**Hand-over after visit: temporary flood barrier for house doorways**

The customer supplies flood kits to councils and landlords. They need a reusable barrier that a householder sets into an open doorway when a warning comes, and takes out afterwards. Volume is 2,000 a year.

- **Doorways:** clear openings of 650 to 750 mm, one barrier for all of them. The flat part of the jamb is 65 mm deep, and the barrier must stay within it. Nothing may be fixed to the building beforehand.
- **Sills:** stone or tile, some worn hollow by up to 3 mm.
- **Water:** 500 mm of still water above the sill, dirty and silty. The barrier must stand at least 600 mm high against wash from passing cars, and no more than 750 mm so that people can step over it.
- **Strength:** it must neither slide nor bend permanently under twice the load of that water.
- **Handling:** one person carries and sets it. Mass is 20 kg at most. Setting may need one hand tool no longer than 200 mm, pulled with no more than 200 N.
- **Duty:** it stays tight for two days without attention. Whatever seals against the water must come off without tools for washing.

The maker is a tube and sheet-metal fabricator that works in batches on welding jigs. It has no rubber-moulding plant.

**Design reasoning**

**What the water and the doorway ask for**

Still water 500 mm deep in a 750 mm doorway pushes with ½ × 9,810 × 0.5² × 0.75 = 0.92 kN. I size for 584 mm in a 762 mm doorway, which gives 1.3 kN and 5.7 kPa at the sill, so that some wash is covered. With no fixings, only friction on the jambs holds this. At an assumed friction of 0.5 on two jambs, a spread of 2.6 kN resists 2.6 kN, twice the load, until the pressed foot takes its share.

**1. Two half frames that wedge themselves in**

The barrier is two welded frames of 25.4 mm square steel tube that slide apart. Closed, it is 635 mm wide, or 636 over the seam tapes, so it enters a 650 mm opening freely. It is rated to 762 mm. A set of fixed boards would need packing of up to 100 mm in the widest doorway, and one barrier must serve all.

**2. A scissor jack spreads them**

The obvious alternative is a horizontal turnbuckle. It needs only about 7 Nm for 2.6 kN, but going from 650 to 750 mm takes 100 / 5.08 = 20 turns. The front sheet blocks a full swing of the wrench, so every turn is made in bites. A diamond of four arms on a vertical screw does it in about 9 turns, and its screw works in tension.

The price is torque in narrow doorways. Spread is screw tension times the tangent of the arm's angle to the screw. With 145 mm between pivots the angle is 14.6° at 650 mm, so the tension is 2.6 / 0.26 = 10 kN. At a thread friction of 0.15 the two threads take 2 × 10,000 × 5.7 × 0.228 = 26 Nm.

The screw is 1/2-10 Acme, left hand above and right hand below. Its lead angle of 4° locks itself, even greased. Teeth on the arms mesh in pairs, so the diamond stays square to the frame. Each bracket pushes through a stiffener and a solid tongue that bottoms on the inner upright. The M4 screws sit in 5 mm holes and only retain the tongue.

**3. Three guides across the gap**

Tubes of 20.6 mm slide in the 22.0 mm bore of the rails and foot bars. If one guide carried the whole bending, 1,300 × 0.762 / 8 = 124 Nm, it would see about 150 MPa, or 300 at twice the load, against 355 for its steel. At 762 mm the top and foot guides are still engaged by 160 mm. The middle one is forked, so that the bolts of the sliding half pass.

**4. Thin lapping sheets**

Two 1.52 mm steel sheets carry the water's pressure to the tubes. They weigh 6.7 kg together; 3 mm sheets would add 6.6 kg and break the 20 kg limit. Each is welded along a 40 mm land, then joggled clear of what slides behind it, with 0.8 mm between the sheets. They still lap by 153 mm at 762 mm.

**5. One stretched sleeve as the seal**

Foam strips glued to each half would stop at the centre gap, which is 121 mm wide at 750 mm. Instead, one sleeve of 7 mm jersey-faced neoprene covers front, jambs and sill. Its blank measures 600 × 640 mm inside, under the closed frame's 621 × 659, so it is taut at every width. It stretches 25 % across at 762 mm. It is cut flat, folded and seamed at four corners, so it needs no mould. A rear window lets it be pulled off by hand.

On the jambs, 2,600 N over 25.4 × 659 mm averages 155 kPa, far above the water's 5.7 kPa.

**6. A foot that is pressed down separately**

The barrier's own weight, about 175 N, puts only about 9 kPa on the sill. The foam needs 100 kPa for a quarter's squeeze, so weight alone cannot fill a hollow. Two foot bars therefore hang below the bottom rails, and four M10 bolts press them down by up to 6.35 mm. A 0.61 mm steel shoe bridges the gap between the bars. End plates back the jamb seal where foot and rail part. Bolts and jack take the same 17 mm wrench.

**How the pieces are made**

- **Tubes, S355:** sawn, jig drilled, MIG welded, then powder coated. One outside size with square cuts suits the jigs. Their capacity for 2,000 a year is still to be worked out.
- **Guides:** sawn, drilled and zinc plated; the middle one's fork is milled. The 1.4 mm of play takes up the scatter of tube and welding.
- **Sheets, shoe and plates, mild steel:** laser cut, with bends made on the brake. Outer corners are rounded to spare the sleeve.
- **Arms and brackets:** laser cut and bent from 2.66 mm sheet, zinc plated. Their inside radii are below one thickness, so they must be ordered in cold-forming S355MC; the parts list still says plain S355.
- **Pads, tongues and stiffeners:** sawn from flat bar.
- **Screw and trunnion nuts:** turned from 42CrMo4 bar pre-hardened to 30 HRC, which can still be spun over.
- **Rivets:** turned from soft C10C.
- **Drive heads:** turned and milled from C45.
- **Sleeve:** die cut, glued and blind stitched, with hot-pressed tapes.
- **Bought:** bolts, weld nuts, shoulder screws, pins, M4 screws, tube plugs and the window's elastic binding.

**Order of assembly**

1. Weld and coat both half frames and both foot bars.
2. Pin the top and middle guides in the left half.
3. Nest each pair of arms, fit its trunnion and spin the lip. Run the screw into both trunnions and pin on the drive heads.
4. Fit the brackets with their stiffeners and tongues, and set the rivets. Grease the threads.
5. Enter the jack in the left half, slide on the right half and fit the M4 screws.
6. Join the foot bars on their guide, hang them on the shoulder screws, and fit the bolts and plugs.
7. Stretch the finished sleeve over the frame.

**Check against the brief**

| Target | Verdict |
|---|---|
| Openings 650 to 750 mm | Met: 636 mm closed over the tapes, rated to 762 |
| No fixings | Met |
| Within 65 mm of jamb | Met: 56 mm, from rivet heads to front tape |
| Height 600 to 750 mm | Met: 674 mm over the tapes, 680 with the foot down |
| 20 kg | Met as drawn: about 18 kg, without the limiter |
| Set by one person | To be tried: one hand must steady it while the other winds |
| 200 N on a 200 mm tool | Met for 2.6 kN when greased: 130 N at 650 mm, plus about a tenth for the pivots. A higher limiter setting raises it |
| 500 mm of water held out | To be tested, seams included |
| No sliding at twice the load | Missed: a grip judged by feel may fall short. The jamb friction of 0.5 is also to be tested, with the foot pressed down |
| No permanent bending at twice the load | To be tested at the sheet welds |
| Hollow sill, 3 mm | To be tested: the foot bars are straight, so the foam must fill the hollow. If squeezing it by half at the rims takes too much force, the sill needs thicker foam |
| Tight for two days | Thread locks itself; foam relaxation to be tested. It also loosens the grip, so the limiter should be sprung to follow it |
| Seal off without tools | Met: only its stretch holds it |

**Weak spots still open**

- A dry thread brings the hand force at 650 mm to about the limit, so the screw must be kept greased. It needs a label that says so.
- The jack can open to 867 mm, but the barrier must not be used beyond 762. Nor may it be wound hard against that open stop, where the screw's plain band meets only the last thread of each nut. A spacer tube between the nuts, not in the model yet, must stop them just past 762.
- Stretch thins the sill seal, by estimate to 6.2 mm at 762 mm. The foot's travel takes that up.
- Where the outer sheet's weld ends, I estimate a local 124 MPa at 1.3 kN. That is a factor of 1.9 at my deeper design load, and at least 2.2 at the brief's 500 mm. If the test bends it, the weld must run further, on a longer land.
- Pressing the foot harder than the seal needs lifts the frame against the jamb friction, and what is spent on that no longer holds back the water. A quarter's squeeze pushes up with 100 kPa × 25.4 × 762 mm, less the weight: 1.8 kN. That leaves √(2.6² − 1.8²) = 1.9 kN on the jambs. Twice 0.92 kN is 1.84, too close to call on an assumed friction, so the limiter's setting must allow for this lift.

The gravest: with no torque limiter, a full 40 Nm at 762 mm gives about 13 kN of spread, which is five times the need and could break a jamb, yet a grip judged by feel may fall short of 2.6 kN. Before release, the jack must limit the spread at every width to a little over what the sliding test calls for, and show when it is reached. In wide doorways that may be well over 2.6 kN, as the stretched sleeve pulls the halves together and takes its share before the jambs do. A slipping clutch on the screw cannot do it alone, since 2.6 kN takes 26 Nm at 650 mm but only 8 Nm at 762. Still to be worked out are a part that yields to the spread itself, its place between jack and uprights, and its setting once the sleeve's share has been measured. The model still lacks both this limiter and its indicator, for which about 2 kg and 9 mm of depth remain.

design.py (build123d, millimetres) builds the pieces and their assembly, and ends with product, the parts list, where each made piece names the folder of its shop programs. Its other words: bodies: what moves as one, the first standing still; joins: how the copies of a body hold; joints: a tree, each at 0 in the pose drawn; after: joints that move first; stops: copies that meet at the end of a range; loops: pins that close a linkage; couples: gears, screws, belts and cables; followers: pushed along until they touch; order: each copy with the way it comes from, and how far; show: about six seconds of the product at work; stands: false if it is held, hung or bolted down; mounted: what a wall, door or bench holds; along: threaded on before the wire is fixed; pushed: stays until it is moved on; slings: cloth or cord fast to two bodies; bends: pressed aside as the other moves; carries: the load of its use; yearly: how many are made in a year; spec: the ratings, loads, sizes and flows of such a product.

FILE: design.py
"""Expanding doorway flood barrier, 25 to 30 inch: two half frames in a neoprene sleeve, spread by a scissor jack."""
from math import acos, asin, atan2, cos, degrees, hypot, pi, radians, sin, sqrt, tan

from build123d import *


# Over the sleeve
HEIGHT, WIDTH = 673, 731
CLOSED, RATED = 635, 762  # the doorways that it seals; it opens further, to 34 inches, but is not used there
SKIN, TAPE_T = 7, 0.5  # neoprene and seam tape
GAP = WIDTH - CLOSED

# Half frames; stations run outward from the middle of the closed frame
TUBE, TUBE_R = 25.4, 3
WALL, RAIL_WALL = 2.1, 1.7  # 14 gauge; rails and foot bars of 16 gauge, with a flash-controlled seam
HALF = CLOSED / 2 - SKIN
INNER_AT, OUTER_AT, MOUNT_AT, SCREW_AT = 105, HALF - TUBE / 2, 64, 71.5
BOLTS_AT = (46, 220)  # the sleeve's elastic rim is pulled aside for the outer bolt
RETAINER_AT = 275
END_T, FINGER_PLAY, PLUG_DEEP = 3.04, 1, 13  # end plates of 11 gauge and plugs
FINGER_W = (TUBE - FINGER_PLAY) / 2
PAD_W, PAD_T, PAD_L, TIP_SEAT_D, TIP_SEAT_DEEP = 19.05, 9.525, 36, 12, 3  # 3/4 x 3/8 inch flat
RAIL_FROM, RAIL_TO = 3, HALF - END_T  # the jack reaches its own stop before the rails meet
CROSSBAR_L = OUTER_AT - INNER_AT - TUBE
MOUNT_L = INNER_AT - TUBE / 2 - MOUNT_AT
CENTRE_Z = HEIGHT / 2 + TAPE_T
FOOT_Z, TOP_Z = (CENTRE_Z + way * (HEIGHT / 2 - SKIN - TUBE / 2) for way in (-1, 1))
PAD_Z = FOOT_Z + TUBE / 2
BOTTOM_Z = PAD_Z + PAD_T + TUBE / 2
MID_Z, UPRIGHT_L = (TOP_Z + BOTTOM_Z) / 2, TOP_Z - BOTTOM_Z - TUBE

# Guides, 13/16 inch tube, greased; 1.4 of play takes up the scatter of tube and welding. The shoe is 24 gauge, its edges brushed round
GUIDE, GUIDE_R, GUIDE_IN, GUIDE_OUT, FORK_OUT, FORK_W = 20.637, 2.5, 125, 290, 268, 12.7
PIN_D, PIN_L, BOLT_HOLE = 4.763, TUBE, 11.113  # 3/16 inch pins and 7/16 inch holes
SHOE_T, SHOE_R, SHOE_W, SHOE_H = 0.61, 2.5, 27.5, 10  # inside sizes
SHOE_OUT, SHOE_CORNER, SHOE_WELD_D, SHOE_WELDS_AT = 260, 4, 6, (20, 155, 290)

# Front sheets, 16 gauge, deburred; each is welded along its land and joggled clear of what slides behind it
SHEET_T, SHEET_R, SHEET_MARGIN, INNER_SHEET_W, OUTER_SHEET_W = 1.52, 8, 7, 517, 370
LAND, JOGGLE_ANGLE, JOGGLE_R, SHEET_PLAY = 40, 7, 2, 0.8
INNER_JOGGLE = 1.3  # also gives a 17 mm ring wrench its room at the bolts
OUTER_JOGGLE = INNER_JOGGLE + SHEET_T + SHEET_PLAY
SHEET_H = HEIGHT - 2 * (SKIN + SHOE_H + 1.5)

# Fasteners; the bolts and the drive heads take one 17 mm wrench, as on DIN 933 M10
WRENCH = 17
BOLT_D, BOLT_PITCH, BOLT_L, BOLT_HEAD, NUT_H = 10, 1.5, 55, 6.4, 15
RETAINER_D, RETAINER_L, RETAINER_M, RETAINER_PITCH, RETAINER_THREAD = 8, 40, 6, 1, 11
RETAINER_HEAD_D, RETAINER_HEAD_H, RETAINER_NECK, RETAINER_HOLE, RETAINER_CLEAR = 13, 5.5, 2.6, 9, 8
PRESS = 6.35  # the most that the foot bars are moved, on a hollow sill; 2 mm seals a flat one
BOLT_TRAVEL = BOLT_L - TIP_SEAT_DEEP - TUBE - NUT_H  # until the heads seat on the nuts
FOOT_TRAVEL = RETAINER_L - TUBE  # longer, so that the retaining pins never take the bolts' force
SCREW_M, SCREW_HOLE, SCREW_L, SCREW_SPACING, SCREW_HEAD_D, SCREW_HEAD_H = 4, 5, 10, 11, 7.6, 2.2  # wide holes let the tongues bottom on the uprights

# Jack arms; the rivet is the origin and the channel runs along x
ARM_L, ARM_BACK, EYE_R, WEB_SHORT = 145, 11.75, 12.75, 6
ARM_T, ARM_R, NARROW, PLAY, BOSS_R = 2.66, 2.2, 21, 0.3, 9  # 12 gauge sheet, inside width, side play and rim round the rivet
WIDE, ARM_FOLD = NARROW + 2 * (ARM_T + PLAY), ARM_BACK - ARM_T - ARM_R
MODULE, TEETH, PRESSURE_ANGLE, BACKLASH, LAST_TOOTH = 2.5, 13, 20, 0.3, 80
PITCH_R = MODULE * TEETH / 2
TIP_R, ROOT_R = PITCH_R + MODULE, PITCH_R - 1.25 * MODULE
HEELS, TAPER = (6, 1), 35  # where the inner edge of each cheek begins, and where it has its full depth
EYE = (ARM_L, EYE_R - TIP_R)

# Brackets, tongues and rivets
PIVOT_AT, BRACKET_BACK, BRACKET_LIP, BRACKET_H, BRACKET_CORNER = 29, 23.5, 13, 50.8, 4
BRACKET_T, BRACKET_R, TONGUE_T, TONGUE_R = 2.66, 2.5, 12.7, 0.8  # 12 gauge sheet and 1/2 inch flat
STIFFENER_T = 6.35  # 2 x 1/4 inch flat
TONGUE_AT = PIVOT_AT + BRACKET_BACK + STIFFENER_T
TONGUE_L, TONGUE_Y = INNER_AT - TUBE / 2 - TONGUE_AT, WALL + TONGUE_T / 2 - TUBE / 2
RIVET_HEAD_D, RIVET_HEAD_H = 12.7, 2.5
RIVET_HOLE, TAIL_HOLE, SET_D, SET_H, FIT = 10, 8.5, 12, 1.8, 0.15
JACK_Y = -9

# Lead screw, 1/2-10 Acme, greased: left hand above and right hand below, so that clockwise widens
THREAD_D, SPINDLE_HALF, BAND, THREAD_CHAMFER = 12.7, 203, 32, 0.8
LEAD, THREAD_DEEP, THREAD_TIP, THREAD_ANGLE, NUT_BORE = 2.54, 1.35, 1, 29, 10.2
HEAD_H, FLANGE_D, FLANGE_H, NECK_D = 19, 22, 2, 14
HEAD_BORE, HEAD_PIN_D, HEAD_PIN_L, HEAD_PINS_AT = 10, 3.969, 15.875, (6, 13.5)  # 5/32 x 5/8 inch pins
RELIEF = 4  # each cut thread ends in a groove beside the plain band
ROOT_D, HEAD_AT, END_D = THREAD_D - 2 * THREAD_DEEP, SPINDLE_HALF - HEAD_H, HEAD_BORE - 0.1
CAP_D, CAP_H, SPIGOT_HOLE, LIP_D, LIP_H = 21.5, 2.5, 10, 11.5, 1
TRUNNION_HOLE, STOP_SEAT_D, STOP_SEAT_AT = 20, 15, 7.5
TRUNNION_END, SHOULDER = WIDE / 2 + ARM_T + PLAY, NARROW / 2 - PLAY
STROKE = 2 * (sqrt(hypot(*EYE) ** 2 - (BAND / 2 + STOP_SEAT_AT - PITCH_R) ** 2) - PIVOT_AT)  # until both trunnions seat on the plain band
THREAD_END = PITCH_R + sqrt(hypot(*EYE) ** 2 - PIVOT_AT ** 2) + STOP_SEAT_AT  # closed, they seat on the heads' necks, so that the screw is never a strut
NECK_L = HEAD_AT - THREAD_END

# Sleeve, as the frame stretches it
WINDOW_W, WINDOW_H, WINDOW_CORNER, WINDOW_R = 550, 514, (252, 225), 35
BINDING_W, BINDING_T, TAPE_W, TAPE_L = 10, 1, 20, 160
TAPE_FRONT, RIM_R = 45, 7.5  # the tape ends on the wet face, 25 past the seam
FRAME_W, FRAME_H, SLEEVE_DEEP = WIDTH - 2 * SKIN, HEIGHT - 2 * SKIN, TUBE + OUTER_JOGGLE + SHEET_T
SLEEVE_Y, FRAME_R = (SLEEVE_DEEP - TUBE) / 2, 1.5
CUT_W, CUT_H = 600, 640  # inside, as it is cut: stretched 3 % both ways on the closed frame, and 25 % across at RATED

UP = (Align.CENTER, Align.CENTER, Align.MIN)
DOWN = (Align.CENTER, Align.CENTER, Align.MAX)


def arm_angle(gap):
    """Between the screw and the line through an arm's two pivots."""
    return degrees(asin((gap / 2 + PIVOT_AT) / hypot(*EYE)))


def trunnion_height(gap):
    return PITCH_R + hypot(*EYE) * cos(radians(arm_angle(gap)))


def square_tube(start, end, wall=WALL, side=TUBE, corner=TUBE_R, upright=(), across=()):
    """A length along x, with through holes (station, diameter) along z and along y."""
    with BuildPart() as tube:
        with BuildSketch(Plane.YZ.offset(start)):
            RectangleRounded(side, side, corner)
            RectangleRounded(side - 2 * wall, side - 2 * wall, corner - wall, mode=Mode.SUBTRACT)
        extrude(amount=end - start)
        for plane, holes in ((Plane.XY, upright), (Plane.XZ, across)):
            for x, d in holes:
                with Locations(plane * Pos(x, 0)):
                    Hole(d / 2)
    return tube.part


def make_top_rail():
    return square_tube(RAIL_FROM, RAIL_TO, RAIL_WALL, across=[(INNER_AT, PIN_D)])


def make_bottom_rail():
    holes = [(x, BOLT_HOLE) for x in BOLTS_AT] + [(RETAINER_AT, RETAINER_HOLE)]
    return square_tube(RAIL_FROM, RAIL_TO, RAIL_WALL, upright=holes, across=[(INNER_AT, PIN_D)])


def make_foot_bar():
    with BuildPart() as bar:
        add(square_tube(RAIL_FROM, RAIL_TO, RAIL_WALL, across=[(INNER_AT, PIN_D)]))
        with Locations((RETAINER_AT, 0)):
            Cylinder(RETAINER_CLEAR / 2, TUBE, align=UP, mode=Mode.SUBTRACT)
    return bar.part


def make_upright():
    return square_tube(0, UPRIGHT_L)


def make_crossbar():
    return square_tube(0, CROSSBAR_L)


def make_mount():
    with BuildPart() as mount:
        add(square_tube(0, MOUNT_L))
        with BuildSketch(Plane.XZ):
            with Locations((SCREW_AT - MOUNT_AT, 0)), GridLocations(0, SCREW_SPACING, 1, 2):
                Circle(SCREW_HOLE / 2)
        extrude(amount=TUBE, mode=Mode.SUBTRACT)
    return mount.part


def guide_tube(reach):
    return square_tube(-GUIDE_IN, reach, WALL, GUIDE, GUIDE_R, across=[(-INNER_AT, PIN_D)])


def make_guide():
    """In the top rails and in the foot bars; these two carry the bending across the gap."""
    return guide_tube(GUIDE_OUT)


def make_bottom_guide():
    """Keeps the bottom rails level; forked, so that the bolts of the sliding half pass."""
    with BuildPart() as guide:
        add(guide_tube(FORK_OUT))
        with BuildSketch():
            with Locations(((BOLTS_AT[0] + FORK_OUT) / 2, 0)):
                SlotCenterToCenter(FORK_OUT - BOLTS_AT[0], FORK_W)
            with Locations((-BOLTS_AT[0], 0)):
                Circle(FORK_W / 2)
        extrude(amount=GUIDE, both=True, mode=Mode.SUBTRACT)
    return guide.part


def make_shoe():
    """A thin channel, plug welded under the whole left foot bar and ground flush. It slides under the right one, and presses the sleeve onto the sill between them."""
    with BuildPart() as shoe:
        with BuildSketch(Plane.YZ.offset(-RAIL_TO)):
            with Locations((0, -SHOE_T)):
                RectangleRounded(SHOE_W + 2 * SHOE_T, 4 * SHOE_H, SHOE_R + SHOE_T, align=(Align.CENTER, Align.MIN))
            offset(amount=-SHOE_T, mode=Mode.SUBTRACT)
            split(bisect_by=Plane.XZ.offset(-SHOE_H))
        extrude(amount=RAIL_TO + SHOE_OUT)
        fillet(shoe.edges().filter_by(Axis.Y).group_by(Axis.Z)[-1], SHOE_CORNER)
        with Locations([(-x, 0) for x in SHOE_WELDS_AT]):
            Hole(SHOE_WELD_D / 2)
    return shoe.part


def make_end_plate():
    """Caps a foot bar and backs the jamb seal up to the rail. Its finger lies on the rail's end through the foot's whole travel."""
    shoulder = TUBE + PAD_T - FINGER_PLAY
    with BuildPart() as plate:
        with BuildSketch() as outline:
            with Locations((-TUBE / 2, -TUBE / 2)):
                Rectangle(TUBE, shoulder, align=(Align.MIN, Align.MIN))
                Rectangle(FINGER_W, shoulder + TUBE, align=(Align.MIN, Align.MIN))
            fillet(outline.vertices(), 1)
        extrude(amount=END_T)
    return plate.part


def make_rail_plate():
    """Backs the jamb seal on a bottom rail's end, beside the finger."""
    with BuildPart() as plate:
        with BuildSketch():
            with Locations(((TUBE - FINGER_W) / 2, 0)):
                RectangleRounded(FINGER_W, TUBE, 1)
        extrude(amount=END_T)
    return plate.part


def make_bolt_pad():
    """The bolt's tip stands in a seat, and so passes the water load from the rail to the foot bar."""
    with BuildPart() as pad:
        Box(PAD_L, PAD_W, PAD_T, align=UP)
        with Locations((0, 0, PAD_T)):
            Hole(TIP_SEAT_D / 2, TIP_SEAT_DEEP)
    return pad.part


def make_pin_pad():
    with BuildPart() as pad:
        Box(PAD_L, PAD_W, PAD_T, align=UP)
        Hole(RETAINER_M / 2)
    return pad.part


def front_sheet(width, joggle):
    """The water presses it back onto the tubes."""
    ramp = LAND + joggle / tan(radians(JOGGLE_ANGLE))
    with BuildPart() as sheet:
        with BuildSketch(Plane.XZ):
            with BuildLine():
                FilletPolyline([(x, z + SHEET_T / 2) for x, z in ((0, 0), (LAND, 0), (ramp, joggle), (width, joggle))], radius=JOGGLE_R + SHEET_T / 2)
            trace(line_width=SHEET_T)
        extrude(amount=SHEET_H / 2, both=True)
        ends = sheet.edges().filter_by(Axis.Z).group_by(Axis.X)
        fillet(ends[0] + ends[-1], SHEET_R)
    return sheet.part


def make_inner_sheet():
    return front_sheet(INNER_SHEET_W, INNER_JOGGLE)


def make_outer_sheet():
    return front_sheet(OUTER_SHEET_W, OUTER_JOGGLE)


def tooth():
    """One involute tooth, about +x."""
    base = PITCH_R * cos(radians(PRESSURE_ANGLE))
    involute = lambda r: tan(acos(base / r)) - acos(base / r)
    half = lambda r: pi / 2 / TEETH - BACKLASH / 4 / PITCH_R - involute(max(r, base)) + involute(PITCH_R)
    flank = [(r * cos(half(r)), r * sin(half(r))) for r in (ROOT_R - 1, base, PITCH_R + MODULE / 4, TIP_R)]
    with BuildSketch() as outline:
        with BuildLine():
            Polyline((flank[0][0], 0), *flank[:2])
            ThreePointArc(*flank[1:])
            Line(flank[3], (flank[3][0], 0))
            mirror(about=Plane.XZ)
        make_face()
    return outline.sketch


def arm_cheek(shifted):
    """One side of an arm. The teeth of the two sides lie half a pitch apart, so an arm meshes with its own copy turned over."""
    step, one, top, heel = 360 / TEETH, tooth(), EYE[1] + EYE_R, HEELS[shifted]
    with BuildSketch() as cheek:
        Circle(ROOT_R)
        with Locations((0, top)):
            Rectangle(2 * TIP_R, TIP_R, align=(Align.CENTER, Align.MIN), mode=Mode.SUBTRACT)
        Circle(BOSS_R)
        with PolarLocations(0, 4, 180 + LAST_TOOTH + shifted * step / 2, -4 * step):
            add(one)
        with Locations(EYE):
            Circle(EYE_R)
        Polygon((heel, top), (heel, 0.5 - PITCH_R), (TAPER, -TIP_R), (ARM_L, -TIP_R), (ARM_L, top), align=None)
        with Locations((ARM_L / 2, ARM_FOLD)):
            Rectangle(ARM_L - 2 * WEB_SHORT, EYE_R, align=(Align.CENTER, Align.MAX))
    return cheek.sketch


def arm(inside, cap_side):
    """A channel; the trunnion's large hole is in the cheek on cap_side of z."""
    with BuildPart() as channel:
        with BuildSketch(Plane.YZ.offset(WEB_SHORT)):
            with Locations((ARM_BACK, 0)):
                RectangleRounded(4 * ARM_BACK, inside + 2 * ARM_T, ARM_R + ARM_T, align=(Align.MAX, Align.CENTER))
            offset(amount=-ARM_T, mode=Mode.SUBTRACT)
            split(bisect_by=Plane.YZ.offset(ARM_FOLD))
        extrude(amount=ARM_L - 2 * WEB_SHORT)
        for side in (1, -1):
            with BuildSketch(Plane.XY.offset(side * inside / 2)):
                add(arm_cheek(side < 0))
                Circle(RIVET_HOLE / 2, mode=Mode.SUBTRACT)
                with Locations(EYE):
                    Circle((TRUNNION_HOLE if side == cap_side else SPIGOT_HOLE) / 2, mode=Mode.SUBTRACT)
            extrude(amount=side * ARM_T)
    return channel.part


def make_wide_arm():
    return arm(WIDE, 1)


def make_narrow_arm():
    return arm(NARROW, -1)


def bracket_inside(arm_inside):
    return arm_inside + 2 * (ARM_T + PLAY)


def bracket(arm_inside):
    """A U round the arms, its back toward +x, the rivets along y."""
    inside = bracket_inside(arm_inside)
    with BuildPart() as u:
        with BuildSketch() as section:
            with Locations((-BRACKET_LIP, 0)):
                Rectangle(BRACKET_LIP + BRACKET_BACK, inside + 2 * BRACKET_T, align=(Align.MIN, Align.CENTER))
                Rectangle(BRACKET_LIP + BRACKET_BACK - BRACKET_T, inside, align=(Align.MIN, Align.CENTER), mode=Mode.SUBTRACT)
            fillet(section.vertices().group_by(Axis.X)[1], BRACKET_R)
            fillet(section.vertices().group_by(Axis.X)[-1], BRACKET_R + BRACKET_T)
        extrude(amount=BRACKET_H / 2, both=True)
        fillet(u.edges().filter_by(Axis.Y).group_by(Axis.X)[0], BRACKET_CORNER)
        for way, hole in ((1, RIVET_HOLE), (-1, TAIL_HOLE)):
            with BuildSketch(Plane.XZ):
                with GridLocations(0, 2 * PITCH_R, 1, 2):
                    Circle(hole / 2)
            extrude(amount=way * inside, mode=Mode.SUBTRACT)
    return u.part


def make_wide_bracket():
    return bracket(WIDE)


def make_narrow_bracket():
    return bracket(NARROW)


def stiffener_width(arm_inside):
    return bracket_inside(arm_inside) + 2 * BRACKET_T


def stiffener(arm_inside):
    """Covers a bracket's back, welded from outside in the grooves of the two bends and across both ends. It carries the thrust from the cheeks to the tongue."""
    with BuildPart() as plate:
        Box(STIFFENER_T, stiffener_width(arm_inside), BRACKET_H, align=(Align.MAX, Align.CENTER, Align.CENTER))
    return plate.part


def make_wide_stiffener():
    return stiffener(WIDE)


def make_narrow_stiffener():
    return stiffener(NARROW)


def make_tongue():
    with BuildPart() as tongue:
        with BuildSketch(Plane.YZ):
            RectangleRounded(TONGUE_T, GUIDE, TONGUE_R)
        extrude(amount=TONGUE_L)
        with Locations(Plane.XZ * Pos(SCREW_AT - TONGUE_AT, 0)), GridLocations(0, SCREW_SPACING, 1, 2):
            Hole(SCREW_M / 2)
    return tongue.part


def rivet(arm_inside, as_set=True):
    """The shoulder keeps the bracket from pinching the arm."""
    shank, tail_d = bracket_inside(arm_inside) + BRACKET_T, TAIL_HOLE - FIT
    with BuildPart() as pin:
        Cylinder(RIVET_HEAD_D / 2, RIVET_HEAD_H, align=UP)
        chamfer(pin.edges().group_by(Axis.Z)[-1], 0.5)
        Cylinder((RIVET_HOLE - FIT) / 2, shank, align=DOWN)
        Cylinder(tail_d / 2, shank + BRACKET_T, align=DOWN)
        with Locations((0, 0, -shank - BRACKET_T)):
            d = SET_D if as_set else tail_d
            Cylinder(d / 2, SET_H * (SET_D / d) ** 2, align=DOWN)
    return pin.part


def make_long_rivet():
    return rivet(WIDE)


def make_short_rivet():
    return rivet(NARROW)


def thread_turns(floor, way, first, count, lefthand):
    """Turns of the Acme groove about z. It opens from the radius floor outward (way 1) or inward (-1), and crosses +x at z = first."""
    deep = THREAD_DEEP + 0.2
    mouth = THREAD_TIP / 2 + deep * tan(radians(THREAD_ANGLE / 2))
    with BuildPart() as turn:
        with BuildSketch(Plane.XZ):
            Polygon((floor, -THREAD_TIP / 2), (floor + way * deep, -mouth), (floor + way * deep, mouth), (floor, THREAD_TIP / 2), align=None)
        sweep(path=Edge.make_helix(LEAD, LEAD, floor, lefthand=lefthand), is_frenet=True)
    return [Pos(0, 0, first + k * LEAD) * turn.part for k in range(count)]


def make_lead_screw():
    """The upper half and its mirror image, which has the other hand."""
    start = BAND / 2 + RELIEF
    with BuildPart() as screw:
        with Locations((0, 0, start)):
            Cylinder(THREAD_D / 2, THREAD_END - start, align=UP, rotation=(0, 0, 90))
        chamfer(screw.edges().group_by(Axis.Z)[-1], THREAD_CHAMFER)
        add(thread_turns(ROOT_D / 2, 1, LEAD, int(THREAD_END / LEAD) + 1, True), mode=Mode.SUBTRACT)
        Cylinder(THREAD_D / 2, BAND / 2, align=UP)
        Cylinder(END_D / 2, start, align=UP)
        with Locations((0, 0, THREAD_END)):
            Cylinder(END_D / 2, NECK_L + HEAD_H, align=UP)
        chamfer(screw.edges().group_by(Axis.Z)[-1], 0.5)
        with Locations([Plane.YZ * Pos(0, HEAD_AT + z) for z in HEAD_PINS_AT]):
            Hole(HEAD_PIN_D / 2)
        mirror(about=Plane.XY)
    return screw.part


NUT_PHASE = trunnion_height(GAP) % LEAD  # the nut's groove lies on the screw's ridge


def trunnion(lefthand, as_set=True):
    """A headed cross pin along y that is also the nut, with a seat toward +z for the screw's band and one toward -z for the head's neck.
    The spigot's end is spun to a lip that keeps it in the arms; the tool runs to a stop, so that they stay free."""
    lip_d = LIP_D if as_set else SPIGOT_HOLE - FIT
    with BuildPart() as nut:
        with BuildSketch():
            for d, y0, y1 in ((CAP_D, -TRUNNION_END - CAP_H, -TRUNNION_END), (TRUNNION_HOLE - FIT, -TRUNNION_END, SHOULDER), (SPIGOT_HOLE - FIT, SHOULDER, TRUNNION_END),
                              (lip_d, TRUNNION_END, TRUNNION_END + LIP_H * (LIP_D / lip_d) ** 2)):
                with Locations((0, y0)):
                    Rectangle(d / 2, y1 - y0, align=(Align.MIN, Align.MIN))
        revolve(axis=Axis.Y)
        rims = nut.edges().filter_by(GeomType.CIRCLE).group_by(Axis.Y)
        chamfer(rims[0] + rims[-1], 0.5)
        Hole(NUT_BORE / 2)
        with Locations(Plane.XY.offset(STOP_SEAT_AT), Plane.YX.offset(STOP_SEAT_AT)):
            Cylinder(STOP_SEAT_D / 2, CAP_D, align=UP, mode=Mode.SUBTRACT)
        add(thread_turns(NUT_BORE / 2 + THREAD_DEEP, -1, NUT_PHASE - 5 * LEAD, 9, lefthand), mode=Mode.SUBTRACT)
    return nut.part


def make_upper_trunnion():
    return trunnion(True)


def make_lower_trunnion():
    return trunnion(False)


def hexagon(height):
    """For the wrench, corners on x, standing on z = 0; the top corners are turned off."""
    with BuildPart() as prism:
        with BuildSketch():
            RegularPolygon(WRENCH / 2, 6, major_radius=False)
        extrude(amount=height)
        Cone(WRENCH / 2 - 0.25 + height * sqrt(3), WRENCH / 2 - 0.25, height, align=UP, mode=Mode.INTERSECT)
    return prism.part

def make_drive_head():
    with BuildPart() as head:
        add(hexagon(HEAD_H))
        Cylinder(FLANGE_D / 2, FLANGE_H, align=UP)
        Cylinder(NECK_D / 2, NECK_L, align=DOWN)
        Hole(HEAD_BORE / 2)
        with Locations([Plane.YZ * Pos(0, z) for z in HEAD_PINS_AT]):
            Hole(HEAD_PIN_D / 2)
    return head.part

def window(grow=0):
    """The opening in the sleeve's rear, bowed by the stretch."""
    x, y = WINDOW_CORNER
    with BuildSketch() as outline:
        with BuildLine():
            for s in (1, -1):
                ThreePointArc((-x, s * y), (0, s * WINDOW_H / 2), (x, s * y))
                ThreePointArc((s * x, -y), (s * WINDOW_W / 2, 0), (s * x, y))
        make_face()
        fillet(outline.vertices(), WINDOW_R)
        if grow:
            offset(amount=grow)
    return outline.sketch


def envelope(grow):
    """The frame under a skin of this thickness."""
    with BuildPart() as body:
        Box(FRAME_W + 2 * grow, FRAME_H + 2 * grow, SLEEVE_DEEP + 2 * grow)
        fillet(body.edges(), FRAME_R + grow)
    return body.part


def sleeve_room():
    """The frame and the window. The binding draws the window's edge round on its hidden side."""
    frame, opening = envelope(0), window()
    with BuildPart() as room:
        add(frame)
        extrude(opening, 2 * SLEEVE_DEEP)
        fillet(room.edges(Select.NEW), RIM_R)
    return room.part


def make_sleeve():
    """One blank folded like an envelope, the window toward +z. Its four corner seams are butted, glued and blind stitched."""
    outside, inside = envelope(SKIN), sleeve_room()
    with BuildPart() as sleeve:
        add(outside)
        add(inside, mode=Mode.SUBTRACT)
    return sleeve.part


def sleeve_corner(grow):
    """The outside of the sleeve, one corner at the origin and pointing along +x."""
    return Rot(0, 0, -45) * Pos(-WIDTH / 2, -HEIGHT / 2) * envelope(SKIN + grow)


def make_seam_tape():
    """Pressed hot over the whole seam: along the mitre, round the corner and onto the wet face."""
    outside, inside = sleeve_corner(TAPE_T), sleeve_corner(0)
    with BuildPart() as tape:
        add(outside)
        add(inside, mode=Mode.SUBTRACT)
        Box(2 * TAPE_L, TAPE_W, 2 * SLEEVE_DEEP, mode=Mode.INTERSECT)
        with Locations((-TAPE_FRONT, 0)):
            Box(TAPE_L, 2 * TAPE_W, SLEEVE_DEEP, align=(Align.MAX, Align.CENTER, Align.MAX), mode=Mode.SUBTRACT)
    return tape.part


def make_binding():
    """Fold-over elastic; its stitches sink the hidden leg into the foam."""
    edge, hem, opening = window(), window(BINDING_W), window(-BINDING_T)
    with BuildPart() as band:
        extrude(hem, SKIN + BINDING_T)
        extrude(opening, SKIN + BINDING_T, mode=Mode.SUBTRACT)
        extrude(Pos(0, 0, BINDING_T) * (hem - edge), SKIN - BINDING_T, mode=Mode.SUBTRACT)
    return band.part


def make_pressure_bolt():
    with BuildPart() as bolt:
        Cylinder(BOLT_D / 2, BOLT_L, align=DOWN)
        chamfer(bolt.edges().group_by(Axis.Z)[0], 0.9)
        add(hexagon(BOLT_HEAD))
    return bolt.part


def make_weld_nut():
    with BuildPart() as nut:
        add(hexagon(NUT_H))
        Hole(BOLT_D / 2)
    return nut.part


def make_retaining_pin():
    """ISO 7379 shoulder screw."""
    with BuildPart() as screw:
        Cylinder(RETAINER_M / 2, RETAINER_THREAD, align=DOWN)
        Cylinder(RETAINER_D / 2, RETAINER_L, align=UP)
        with Locations((0, 0, RETAINER_L)):
            Cylinder(RETAINER_HEAD_D / 2, RETAINER_HEAD_H, align=UP)
        with BuildSketch(Plane.XY.offset(RETAINER_L + RETAINER_HEAD_H)):
            RegularPolygon(2, 6, major_radius=False)
        extrude(amount=-3.3, mode=Mode.SUBTRACT)
    return screw.part


def make_mount_screw():
    """ISO 7380 button head."""
    with BuildPart() as screw:
        Cylinder(SCREW_HEAD_D / 2, SCREW_HEAD_H, align=UP)
        fillet(screw.edges().group_by(Axis.Z)[-1], 1.9)
        Cylinder(SCREW_M / 2, SCREW_L, align=DOWN)
        with BuildSketch(Plane.XY.offset(SCREW_HEAD_H)):
            RegularPolygon(1.25, 6, major_radius=False)
        extrude(amount=-1.3, mode=Mode.SUBTRACT)
    return screw.part


def spring_pin(d, length):
    """Slotted."""
    with BuildPart() as pin:
        Cylinder(d / 2, length)
        chamfer(pin.edges().filter_by(GeomType.CIRCLE), 0.4)
        Hole(0.3 * d)
        Box(0.6, d, length, align=(Align.CENTER, Align.MAX, Align.CENTER), mode=Mode.SUBTRACT)
    return pin.part


def make_frame_pin():
    return spring_pin(PIN_D, PIN_L)


def make_head_pin():
    """ASME B18.8.2 grooved pin. It is solid and hardened, as it also takes the thrust of a trunnion that is wound hard against the head."""
    with BuildPart() as pin:
        Cylinder(HEAD_PIN_D / 2, HEAD_PIN_L)
        chamfer(pin.edges().filter_by(GeomType.CIRCLE), 0.4)
        with PolarLocations(HEAD_PIN_D / 2, 3, 60):
            Box(0.4, 0.4, HEAD_PIN_L, rotation=(0, 0, 45), mode=Mode.SUBTRACT)
    return pin.part


def make_plug():
    bore = TUBE - 2 * RAIL_WALL
    with BuildPart() as plug:
        with BuildSketch(Plane.YZ):
            RectangleRounded(TUBE, TUBE, TUBE_R)
        extrude(amount=END_T)
        fillet(plug.edges().group_by(Axis.X)[-1], 1.5)
        with BuildSketch(Plane.YZ):
            RectangleRounded(bore, bore, TUBE_R - RAIL_WALL)
            Rectangle(bore - 4, bore - 4, mode=Mode.SUBTRACT)
        extrude(amount=-PLUG_DEEP)
    return plug.part


SIDES = (-1, 1)  # left, right
PIVOT_X, TRUNNION_Z = GAP / 2 + PIVOT_AT, trunnion_height(GAP)


def on_half(side, station, z, y=0):
    """A place on a half frame, with x pointing outward and the rear toward -y."""
    return Pos(side * (GAP / 2 + station), y, z) * Rot(0, 90 - 90 * side, 0)


def standing(side, station, z):
    return Pos(side * (GAP / 2 + station), 0, z)


if __name__ == "__main__":
    top_rail, bottom_rail, foot_bar = make_top_rail(), make_bottom_rail(), make_foot_bar()
    upright, crossbar, mount, tongue = make_upright(), make_crossbar(), make_mount(), make_tongue()
    bolt_pad, pin_pad, plug, tape = make_bolt_pad(), make_pin_pad(), make_plug(), make_seam_tape()
    guide, end_plate, rail_plate = make_guide(), make_end_plate(), make_rail_plate()
    wide_arm, narrow_arm, long_rivet, short_rivet = make_wide_arm(), make_narrow_arm(), make_long_rivet(), make_short_rivet()
    head, head_pin, frame_pin, screw = make_drive_head(), make_head_pin(), make_frame_pin(), make_mount_screw()
    bolt, nut, retainer = make_pressure_bolt(), make_weld_nut(), make_retaining_pin()

    rear = Rot(90, 0, 0)  # z toward the dry side
    jack = Pos(0, JACK_Y, MID_Z)
    ends = (jack, jack * Rot(180, 0, 0))  # the lower half of the jack is the upper half turned over
    left_arm = Pos(-PIVOT_X, 0, PITCH_R) * rear * Rot(0, 0, 90 - arm_angle(GAP) - degrees(atan2(EYE[1], EYE[0])))
    cover = Pos(0, SLEEVE_Y, CENTRE_Z) * rear
    sheet_x = FRAME_W / 2 - SHEET_MARGIN

    assembly = Compound(children=[
        *[standing(s, 0, TOP_Z) * Rot(0, 0, 90 - 90 * s) * top_rail for s in SIDES],  # Top rail
        *[standing(s, 0, BOTTOM_Z) * Rot(0, 0, 90 - 90 * s) * bottom_rail for s in SIDES],  # Bottom rail
        *[standing(s, 0, FOOT_Z) * Rot(0, 0, 90 - 90 * s) * foot_bar for s in SIDES],  # Foot bar
        *[standing(s, x, BOTTOM_Z + TUBE / 2) * Rot(0, -90, 0) * upright for s in SIDES for x in (INNER_AT, OUTER_AT)],  # Upright
        *[on_half(s, INNER_AT + TUBE / 2, MID_Z) * crossbar for s in SIDES],  # Crossbar
        *[on_half(s, MOUNT_AT, MID_Z) * mount for s in SIDES],  # Mount
        *[standing(s, x, BOTTOM_Z + TUBE / 2) * nut for s in SIDES for x in BOLTS_AT],  # Weld nut
        *[standing(s, x, PAD_Z) * bolt_pad for s in SIDES for x in BOLTS_AT],  # Bolt pad
        *[standing(s, RETAINER_AT, PAD_Z) * pin_pad for s in SIDES],  # Pin pad
        Pos(-sheet_x, TUBE / 2, CENTRE_Z) * Rot(-90, 0, 0) * make_inner_sheet(),  # Inner sheet-1
        Pos(sheet_x, TUBE / 2, CENTRE_Z) * Rot(-90, 0, 180) * make_outer_sheet(),  # Outer sheet-1
        *[standing(-1, 0, z) * guide for z in (TOP_Z, FOOT_Z)],  # Guide
        standing(-1, 0, BOTTOM_Z) * make_bottom_guide(),  # Bottom guide-1
        standing(-1, 0, FOOT_Z - TUBE / 2) * make_shoe(),  # Shoe-1
        *[standing(-1, INNER_AT, z) * rear * frame_pin for z in (TOP_Z, BOTTOM_Z, FOOT_Z)],  # Frame pin
        *[on_half(s, RAIL_TO, TOP_Z) * plug for s in SIDES],  # Plug
        *[standing(s, RAIL_TO + (s < 0) * END_T, FOOT_Z) * Plane.YZ.location * end_plate for s in SIDES],  # End plate
        *[standing(s, RAIL_TO + (s < 0) * END_T, BOTTOM_Z) * Plane.YZ.location * rail_plate for s in SIDES],  # Rail plate
        *[standing(s, RETAINER_AT, PAD_Z + PAD_T) * retainer for s in SIDES],  # Retaining pin
        *[standing(s, x, PAD_Z + PAD_T - TIP_SEAT_DEEP + BOLT_L) * bolt for s in SIDES for x in BOLTS_AT],  # Pressure bolt
        on_half(-1, PIVOT_AT, MID_Z, JACK_Y) * make_wide_bracket(),  # Wide bracket-1
        on_half(1, PIVOT_AT, MID_Z, JACK_Y) * make_narrow_bracket(),  # Narrow bracket-1
        on_half(-1, TONGUE_AT, MID_Z, JACK_Y) * make_wide_stiffener(),  # Wide stiffener-1
        on_half(1, TONGUE_AT, MID_Z, JACK_Y) * make_narrow_stiffener(),  # Narrow stiffener-1
        *[on_half(s, TONGUE_AT, MID_Z, TONGUE_Y) * tongue for s in SIDES],  # Tongue
        *[on_half(s, SCREW_AT, MID_Z + k * SCREW_SPACING / 2, -TUBE / 2) * rear * screw for s in SIDES for k in (1, -1)],  # Mount screw
        *[end * left_arm * wide_arm for end in ends],  # Wide arm
        *[end * Rot(0, 0, 180) * left_arm * narrow_arm for end in ends],  # Narrow arm
        *[jack * Pos(-PIVOT_X, -bracket_inside(WIDE) / 2 - BRACKET_T, z) * rear * long_rivet for z in (PITCH_R, -PITCH_R)],  # Long rivet
        *[jack * Pos(PIVOT_X, -bracket_inside(NARROW) / 2 - BRACKET_T, z) * rear * short_rivet for z in (PITCH_R, -PITCH_R)],  # Short rivet
        ends[0] * Pos(0, 0, TRUNNION_Z) * Rot(0, 180, 0) * make_upper_trunnion(),  # Upper trunnion-1
        ends[1] * Pos(0, 0, TRUNNION_Z) * Rot(0, 180, 0) * make_lower_trunnion(),  # Lower trunnion-1
        jack * make_lead_screw(),  # Lead screw-1
        *[end * Pos(0, 0, HEAD_AT) * head for end in ends],  # Drive head
        *[end * Pos(0, 0, HEAD_AT + z) * Rot(0, 90, 0) * head_pin for end in ends for z in HEAD_PINS_AT],  # Head pin
        cover * make_sleeve(),  # Sleeve-1
        cover * Pos(0, 0, SLEEVE_DEEP / 2) * make_binding(),  # Binding-1
        *[cover * Pos(i * WIDTH / 2, j * HEIGHT / 2) * Rot(0, 0, degrees(atan2(j, i))) * tape for i in SIDES for j in (1, -1)],  # Seam tape
    ])


def copies(name, *numbers):
    return [f"{name}-{n}" for n in numbers]


def made(name, material, finish, **more):
    return {name: {"folder": name.lower().replace(" ", "_"), "material": material, "finish": finish, **more}}


def thread(male, d, pitch, start, end):
    return {"male": male, "d": d, "pitch": pitch, "from": start, "to": end}


def put(names, way=None, travel=30, **more):
    step = {"put": [names] if isinstance(names, str) else names, **more}
    return {**step, "from": way, "travel": travel} if way else step


def half_frame(n, sheet):
    """Welding order of one half."""
    out = [SIDES[n - 1], 0, 0]
    return [put(f"Bottom rail-{n}"), put(f"Rail plate-{n}", out), put(copies("Weld nut", 2 * n - 1, 2 * n), Z), put(f"Upright-{2 * n - 1}", Z), put(f"Crossbar-{n}", out),
            put(f"Upright-{2 * n}", out), put(f"Mount-{n}", REAR), put(f"Top rail-{n}", Z), put(sheet, FRONT)]


def half_welds(n, sheet):
    inner, outer = copies("Upright", 2 * n - 1, 2 * n)
    return ([[u, f"{t}-{n}", "weld"] for u in (inner, outer) for t in ("Top rail", "Bottom rail", "Crossbar")]
            + [[f"Mount-{n}", inner, "weld"], [sheet, outer, "weld"], [sheet, f"Top rail-{n}", "weld"], [sheet, f"Bottom rail-{n}", "weld"]]
            + [[nut, f"Bottom rail-{n}", "weld"] for nut in copies("Weld nut", 2 * n - 1, 2 * n)]
            + [[pad, f"Foot bar-{n}", "weld"] for pad in pads(n)]
            + [[f"Rail plate-{n}", f"Bottom rail-{n}", "weld"], [f"End plate-{n}", f"Foot bar-{n}", "weld"]])


def pads(n):
    return [*copies("Bolt pad", 2 * n - 1, 2 * n), f"Pin pad-{n}"]


def wind(width):
    """Degrees of the screw, clockwise from above, that bring the barrier to this width."""
    return (TRUNNION_Z - trunnion_height(width - CLOSED)) / LEAD * 360


X, Z, REAR, FRONT, BELOW = [1, 0, 0], [0, 0, 1], [0, -1, 0], [0, 1, 0], [0, 0, -1]
MILD, STEEL, ALLOY, BLACK, ZINC = "mild steel S235", "structural steel S355", "alloy steel 42CrMo4", "black paint", "zinc steel"
JACK_SHEET = "S355MC sheet"
TOP_EYE, BOTTOM_EYE = [0, JACK_Y, MID_Z + TRUNNION_Z], [0, JACK_Y, MID_Z - TRUNNION_Z]
SWING = [arm_angle(gap) - arm_angle(GAP) for gap in (0, STROKE)]
DRAW = 2 * LEAD / 360  # mm a degree: the opposite threads add up
BOLT_TURN = BOLT_TRAVEL / BOLT_PITCH * 360
WIDEST = CLOSED + STROKE
BOLT_XS = [s * (GAP / 2 + x) for s in SIDES for x in BOLTS_AT]

product = {
    "name": "Expanding doorway flood barrier",
    "yearly": 2000,
    "pieces": {
        **made("Top rail", STEEL, BLACK), **made("Bottom rail", STEEL, BLACK), **made("Foot bar", STEEL, BLACK),
        **made("Upright", STEEL, BLACK), **made("Crossbar", STEEL, BLACK), **made("Mount", STEEL, BLACK),
        **made("Inner sheet", MILD, BLACK), **made("Outer sheet", MILD, BLACK), **made("Bolt pad", MILD, BLACK),
        **made("Pin pad", MILD, BLACK, threads=[thread(False, RETAINER_M, RETAINER_PITCH, [0, 0, 0], [0, 0, PAD_T])]),
        **made("End plate", MILD, BLACK), **made("Rail plate", MILD, BLACK), **made("Shoe", MILD, BLACK),
        **made("Guide", STEEL, ZINC), **made("Bottom guide", STEEL, ZINC),
        **made("Wide arm", STEEL, ZINC), **made("Narrow arm", STEEL, ZINC),
        **made("Wide bracket", STEEL, ZINC), **made("Narrow bracket", STEEL, ZINC), **made("Tongue", STEEL, ZINC),
        **made("Wide stiffener", STEEL, ZINC), **made("Narrow stiffener", STEEL, ZINC),
        **made("Long rivet", "cold-heading steel C10C", ZINC, set=True), **made("Short rivet", "cold-heading steel C10C", ZINC, set=True),
        **made("Upper trunnion", ALLOY, ZINC, set=True), **made("Lower trunnion", ALLOY, ZINC, set=True),  # from pre-hardened bar, 30 HRC, which can still be spun
        **made("Lead screw", ALLOY, ZINC),  # from pre-hardened bar, 30 HRC
        **made("Drive head", "steel C45", ZINC),
        **made("Sleeve", "fabric", "#161616 rubber"),  # wetsuit cloth: watertight closed-cell neoprene faced with jersey, 100 kPa at a quarter's squeeze
        **made("Seam tape", "fabric", "#ece4e4 plastic"),
        "Binding": {"bought": "fold-over elastic binding, 28 mm, by the metre", "material": "fabric", "finish": "#1c1c1c rubber", "grams": 20},
        "Pressure bolt": {"bought": f"hexagon bolt DIN 933 M10x{BOLT_L}, 17 across flats, zinc plated", "material": "steel 8.8", "finish": ZINC, "grams": 40,
                          "threads": [thread(True, BOLT_D, BOLT_PITCH, [0, 0, 0], [0, 0, -BOLT_L])]},
        "Weld nut": {"bought": "hexagon nut DIN 6330 M10, 15 high, plain steel", "material": MILD, "finish": BLACK, "grams": 20,
                     "threads": [thread(False, BOLT_D, BOLT_PITCH, [0, 0, 0], [0, 0, NUT_H])]},
        "Retaining pin": {"bought": "shoulder screw 8 x 40, M6, ISO 7379, stainless A2", "material": "stainless steel 304", "finish": "stainless steel", "grams": 23,
                          "threads": [thread(True, RETAINER_M, RETAINER_PITCH, [0, 0, -RETAINER_NECK], [0, 0, -RETAINER_THREAD])]},
        "Mount screw": {"bought": f"ISO7380 M{SCREW_M}x{SCREW_L}", "finish": ZINC},
        "Frame pin": {"bought": "slotted spring pin 3/16 x 1 inch, ASME B18.8.2, stainless", "material": "stainless spring steel 301", "finish": "stainless steel", "grams": 2.2},
        "Head pin": {"bought": "grooved pin 5/32 x 5/8 inch, ASME B18.8.2 type F, alloy steel 40 to 48 HRC, 20 kN, zinc flake", "material": ALLOY, "finish": ZINC, "grams": 1.5},
        "Plug": {"bought": "ribbed tube end plug for 1 inch square tube", "material": "polyethylene", "finish": "black plastic", "grams": 3.7},
    },
    "bodies": {
        "left half": ["Top rail-1"],
        "right half": ["Top rail-2", "Bottom rail-2", "Crossbar-2", "Mount-2", "Outer sheet-1", "Plug-2", "Rail plate-2", *copies("Upright", 3, 4), *copies("Weld nut", 3, 4),
                       "Narrow bracket-1", "Narrow stiffener-1", "Tongue-2", *copies("Mount screw", 3, 4), *copies("Short rivet", 1, 2),
                       *copies("Seam tape", 3, 4)],  # the tapes are on the sleeve, whose right corners ride on this half
        "left foot": ["Foot bar-1", *pads(1), "Retaining pin-1", "End plate-1", "Shoe-1", "Guide-2", "Frame pin-3"],
        "right foot": ["Foot bar-2", *pads(2), "Retaining pin-2", "End plate-2"],
        "upper left arm": ["Wide arm-1"], "lower left arm": ["Wide arm-2"],
        "upper right arm": ["Narrow arm-1"], "lower right arm": ["Narrow arm-2"],
        "upper nut": ["Upper trunnion-1"], "lower nut": ["Lower trunnion-1"],
        "screw": ["Lead screw-1", *copies("Drive head", 1, 2), *copies("Head pin", 1, 2, 3, 4)],
        **{f"bolt {n}": [f"Pressure bolt-{n}"] for n in (1, 2, 3, 4)},
    },
    "joins": [
        *half_welds(1, "Inner sheet-1"), *half_welds(2, "Outer sheet-1"),  # MIG; the sheets are stitched along their lands
        ["Shoe-1", "Foot bar-1", "weld"],  # TIG
        *[[piece, f"{size} stiffener-1", "weld"] for n, size in ((1, "Wide"), (2, "Narrow")) for piece in (f"Tongue-{n}", f"{size} bracket-1")],
        *[[f"Frame pin-{n}", tube, "press"] for n, tubes in enumerate((("Top rail-1", "Guide-1"), ("Bottom rail-1", "Bottom guide-1"), ("Foot bar-1", "Guide-2")), 1) for tube in tubes],
        *[[f"Plug-{n}", f"Top rail-{n}", "press"] for n in (1, 2)],
        *[[f"Head pin-{n}", other, "press"] for n in (1, 2, 3, 4) for other in (f"Drive head-{(n + 1) // 2}", "Lead screw-1")],
        *[[pin, "Wide bracket-1", "stake"] for pin in copies("Long rivet", 1, 2)],
        *[[pin, "Narrow bracket-1", "stake"] for pin in copies("Short rivet", 1, 2)],
        *[[tape, "Sleeve-1", "glue"] for tape in copies("Seam tape", 1, 2, 3, 4)],
        *[["Binding-1", cloth, "sew"] for cloth in ("Sleeve-1", *copies("Seam tape", 1, 2, 3, 4))],
    ],
    "joints": [
        {"name": "wind", "type": "screw", "on": "upper nut", "moves": "screw", "at": TOP_EYE, "axis": BELOW, "pitch": -LEAD,
         "range": [wind(CLOSED), wind(WIDEST)]},  # a lead angle of 4 degrees locks itself, even greased
        {"name": "draw", "type": "slide", "on": "upper nut", "moves": "lower nut", "at": BOTTOM_EYE, "axis": Z, "range": [DRAW * wind(CLOSED), DRAW * wind(WIDEST)]},
        {"name": "widen", "type": "slide", "on": "left half", "moves": "right half", "at": [0, 0, TOP_Z], "axis": X, "range": [-GAP, STROKE - GAP]},
        *[{"name": f"{end} {side} pivot", "type": "hinge", "on": f"{side} half", "moves": f"{end} {side} arm", "at": [i * PIVOT_X, JACK_Y, MID_Z + j * PITCH_R],
           "axis": [0, -i * j, 0], "range": SWING} for i, side in ((-1, "left"), (1, "right")) for j, end in ((1, "upper"), (-1, "lower"))],
        {"name": "upper eye", "type": "hinge", "on": "upper left arm", "moves": "upper nut", "at": TOP_EYE, "axis": REAR, "range": SWING},
        {"name": "foot", "type": "slide", "on": "left half", "moves": "left foot", "at": [-GAP / 2 - RETAINER_AT, 0, BOTTOM_Z], "axis": BELOW, "range": [0, FOOT_TRAVEL]},
        {"name": "foot widen", "type": "slide", "on": "left foot", "moves": "right foot", "at": [0, 0, FOOT_Z], "axis": X, "range": [-GAP, STROKE - GAP]},
        *[{"name": f"press {n}", "type": "screw", "on": "left half" if x < 0 else "right half", "moves": f"bolt {n}", "at": [x, 0, BOTTOM_Z], "axis": BELOW,
           "pitch": BOLT_PITCH, "range": [0, BOLT_TURN], **({"after": {"press 2": BOLT_TURN}} if n != 2 else {})} for n, x in enumerate(BOLT_XS, 1)],  # the bolts turn in any order, and can be screwed right out
    ],
    "loops": [
        {"between": ["upper right arm", "upper nut"], "at": TOP_EYE, "axis": REAR},
        {"between": ["lower left arm", "lower nut"], "at": BOTTOM_EYE, "axis": REAR},
        {"between": ["lower right arm", "lower nut"], "at": BOTTOM_EYE, "axis": REAR},
        {"between": ["right half", "right foot"], "type": "slot", "at": [GAP / 2 + RETAINER_AT, 0, BOTTOM_Z], "axis": REAR, "along": Z},
    ],
    "couples": [
        {"follows": "draw", "drive": "wind", "ratio": DRAW, "between": ["Lower trunnion-1", "Lead screw-1"]},
        {"follows": "lower left pivot", "drive": "upper left pivot", "ratio": 1, "between": copies("Wide arm", 2, 1)},
        {"follows": "lower right pivot", "drive": "upper right pivot", "ratio": 1, "between": copies("Narrow arm", 2, 1)},
    ],
    "followers": [{"joint": "foot", "between": ["Bolt pad-2", "Pressure bolt-2"], "pushed": True}],  # all four bolts push it, and the sleeve lifts it back

    "stops": [
        {"joint": "wind", "at": wind(CLOSED), "between": ["Drive head-1", "Upper trunnion-1"]},
        {"joint": "wind", "at": wind(WIDEST), "between": ["Lead screw-1", "Upper trunnion-1"]},
        *[{"joint": f"press {n}", "at": BOLT_TURN, "between": [f"Pressure bolt-{n}", f"Weld nut-{n}"]} for n in (1, 2, 3, 4)],
        {"joint": "foot", "at": 0, "between": ["Bolt pad-1", "Bottom rail-1"]},
        {"joint": "foot", "at": FOOT_TRAVEL, "between": ["Retaining pin-1", "Bottom rail-1"]},
    ],
    "slings": [[cloth, "left half", "right half"] for cloth in ("Sleeve-1", "Binding-1")],  # they grip halves and feet by their stretch alone, and are no stop
    "bends": [[f"Seam tape-{2 * n}", foot] for n in (1, 2) for foot in (f"Foot bar-{n}", f"End plate-{n}")],  # the feet push the lower tapes down through the sleeve
    "stands": False, "mounted": ["Upright-2", "Upright-4"],  # wedged between the jambs through the sleeve, not bolted

    "spec": {
        "size": [WIDTH, None, HEIGHT], "grams": 17700,
        "work": [{"drive": "wind", "by": "arm", "out": "widen", "travel": STROKE, "newtons": 2600, "rated": 200 * 200}],
        "loads": [{"joint": "wind", "newton_metres": 40}],  # the full pull; 2.6 kN of spread takes 8 Nm at 762 mm, and 26 at 650
    },
    "carries": [{"on": ["Inner sheet-1", "Outer sheet-1"], "newtons": 1300, "way": REAR}],  # 584 mm of water, most of it low down; it presses the sheets onto the tubes and onto each other
    "order": [
        *half_frame(1, "Inner sheet-1"),
        put(["Guide-1", "Bottom guide-1"], X, GUIDE_IN + 10), put(copies("Frame pin", 1, 2), REAR),
        {"group": "jack", "steps": [
            put("Lead screw-1"),
            {"group": "upper arms", "steps": [put("Wide arm-1"), put("Narrow arm-1", X, 60), put("Upper trunnion-1", REAR, 40)]},
            put("@upper arms", path=[[0, 0, 14 * LEAD], [0, 0, 45]], lead=-LEAD, at=TOP_EYE),
            {"group": "lower arms", "steps": [put("Wide arm-2"), put("Narrow arm-2", X, 60), put("Lower trunnion-1", FRONT, 40)]},
            put("@lower arms", path=[[0, 0, -14 * LEAD], [0, 0, -45]], lead=LEAD, at=BOTTOM_EYE,  # the upper arms wait four turns short, then the screw draws the teeth into mesh
                aside={name: [0, 0, 4 * LEAD] for name in ("Wide arm-1", "Narrow arm-1", "Upper trunnion-1", "Lead screw-1")}),
            put("Drive head-1", Z, 45), put("Drive head-2", BELOW, 45), put(copies("Head pin", 1, 2, 3, 4), X),
            {"group": "left bracket", "steps": [put("Wide bracket-1"), put("Wide stiffener-1", [-1, 0, 0]), put("Tongue-1", [-1, 0, 0])]}, put("@left bracket", [-1, 0, 0], 60),
            {"group": "right bracket", "steps": [put("Narrow bracket-1"), put("Narrow stiffener-1", X), put("Tongue-2", X)]}, put("@right bracket", X, 60),
            put(copies("Long rivet", 1, 2) + copies("Short rivet", 1, 2), REAR, 45)]},
        put("@jack", X, 40),
        {"group": "right half", "steps": half_frame(2, "Outer sheet-1")}, put("@right half", X, GUIDE_OUT),
        put(copies("Mount screw", 1, 2, 3, 4), REAR),  # with threadlocker, as are the retaining pins
        {"group": "foot", "steps": [
            put("Foot bar-1"), put(pads(1), Z), put("End plate-1", [-1, 0, 0]), put("Shoe-1", BELOW), put("Guide-2", X, GUIDE_IN + 10), put("Frame pin-3", REAR),
            {"group": "right foot", "steps": [put("Foot bar-2"), put(pads(2), Z), put("End plate-2", X)]}, put("@right foot", X, GUIDE_OUT)]},
        put("@foot", BELOW), put(copies("Retaining pin", 1, 2), Z, 50), put(copies("Pressure bolt", 1, 2, 3, 4), Z, 50),
        put("Plug-1", [-1, 0, 0]), put("Plug-2", X),
        {"group": "sleeve", "steps": [put("Sleeve-1"), put(copies("Seam tape", 1, 2), [-1, 0, 0], TAPE_L), put(copies("Seam tape", 3, 4), X, TAPE_L),
                                      put("Binding-1", in_place="wound")]},  # the binding is folded on as it is sewn
        put("@sleeve", in_place="opened"),  # its window is stretched over the frame
    ],
    "show": [
        {"move": {"wind": wind((CLOSED + RATED) / 2)}, "seconds": 1.5},
        {"move": {"wind": wind(RATED)}, "seconds": 2.5},
        {"move": {f"press {n}": PRESS / BOLT_PITCH * 360 for n in (1, 2, 3, 4)}, "seconds": 2},
    ],
}
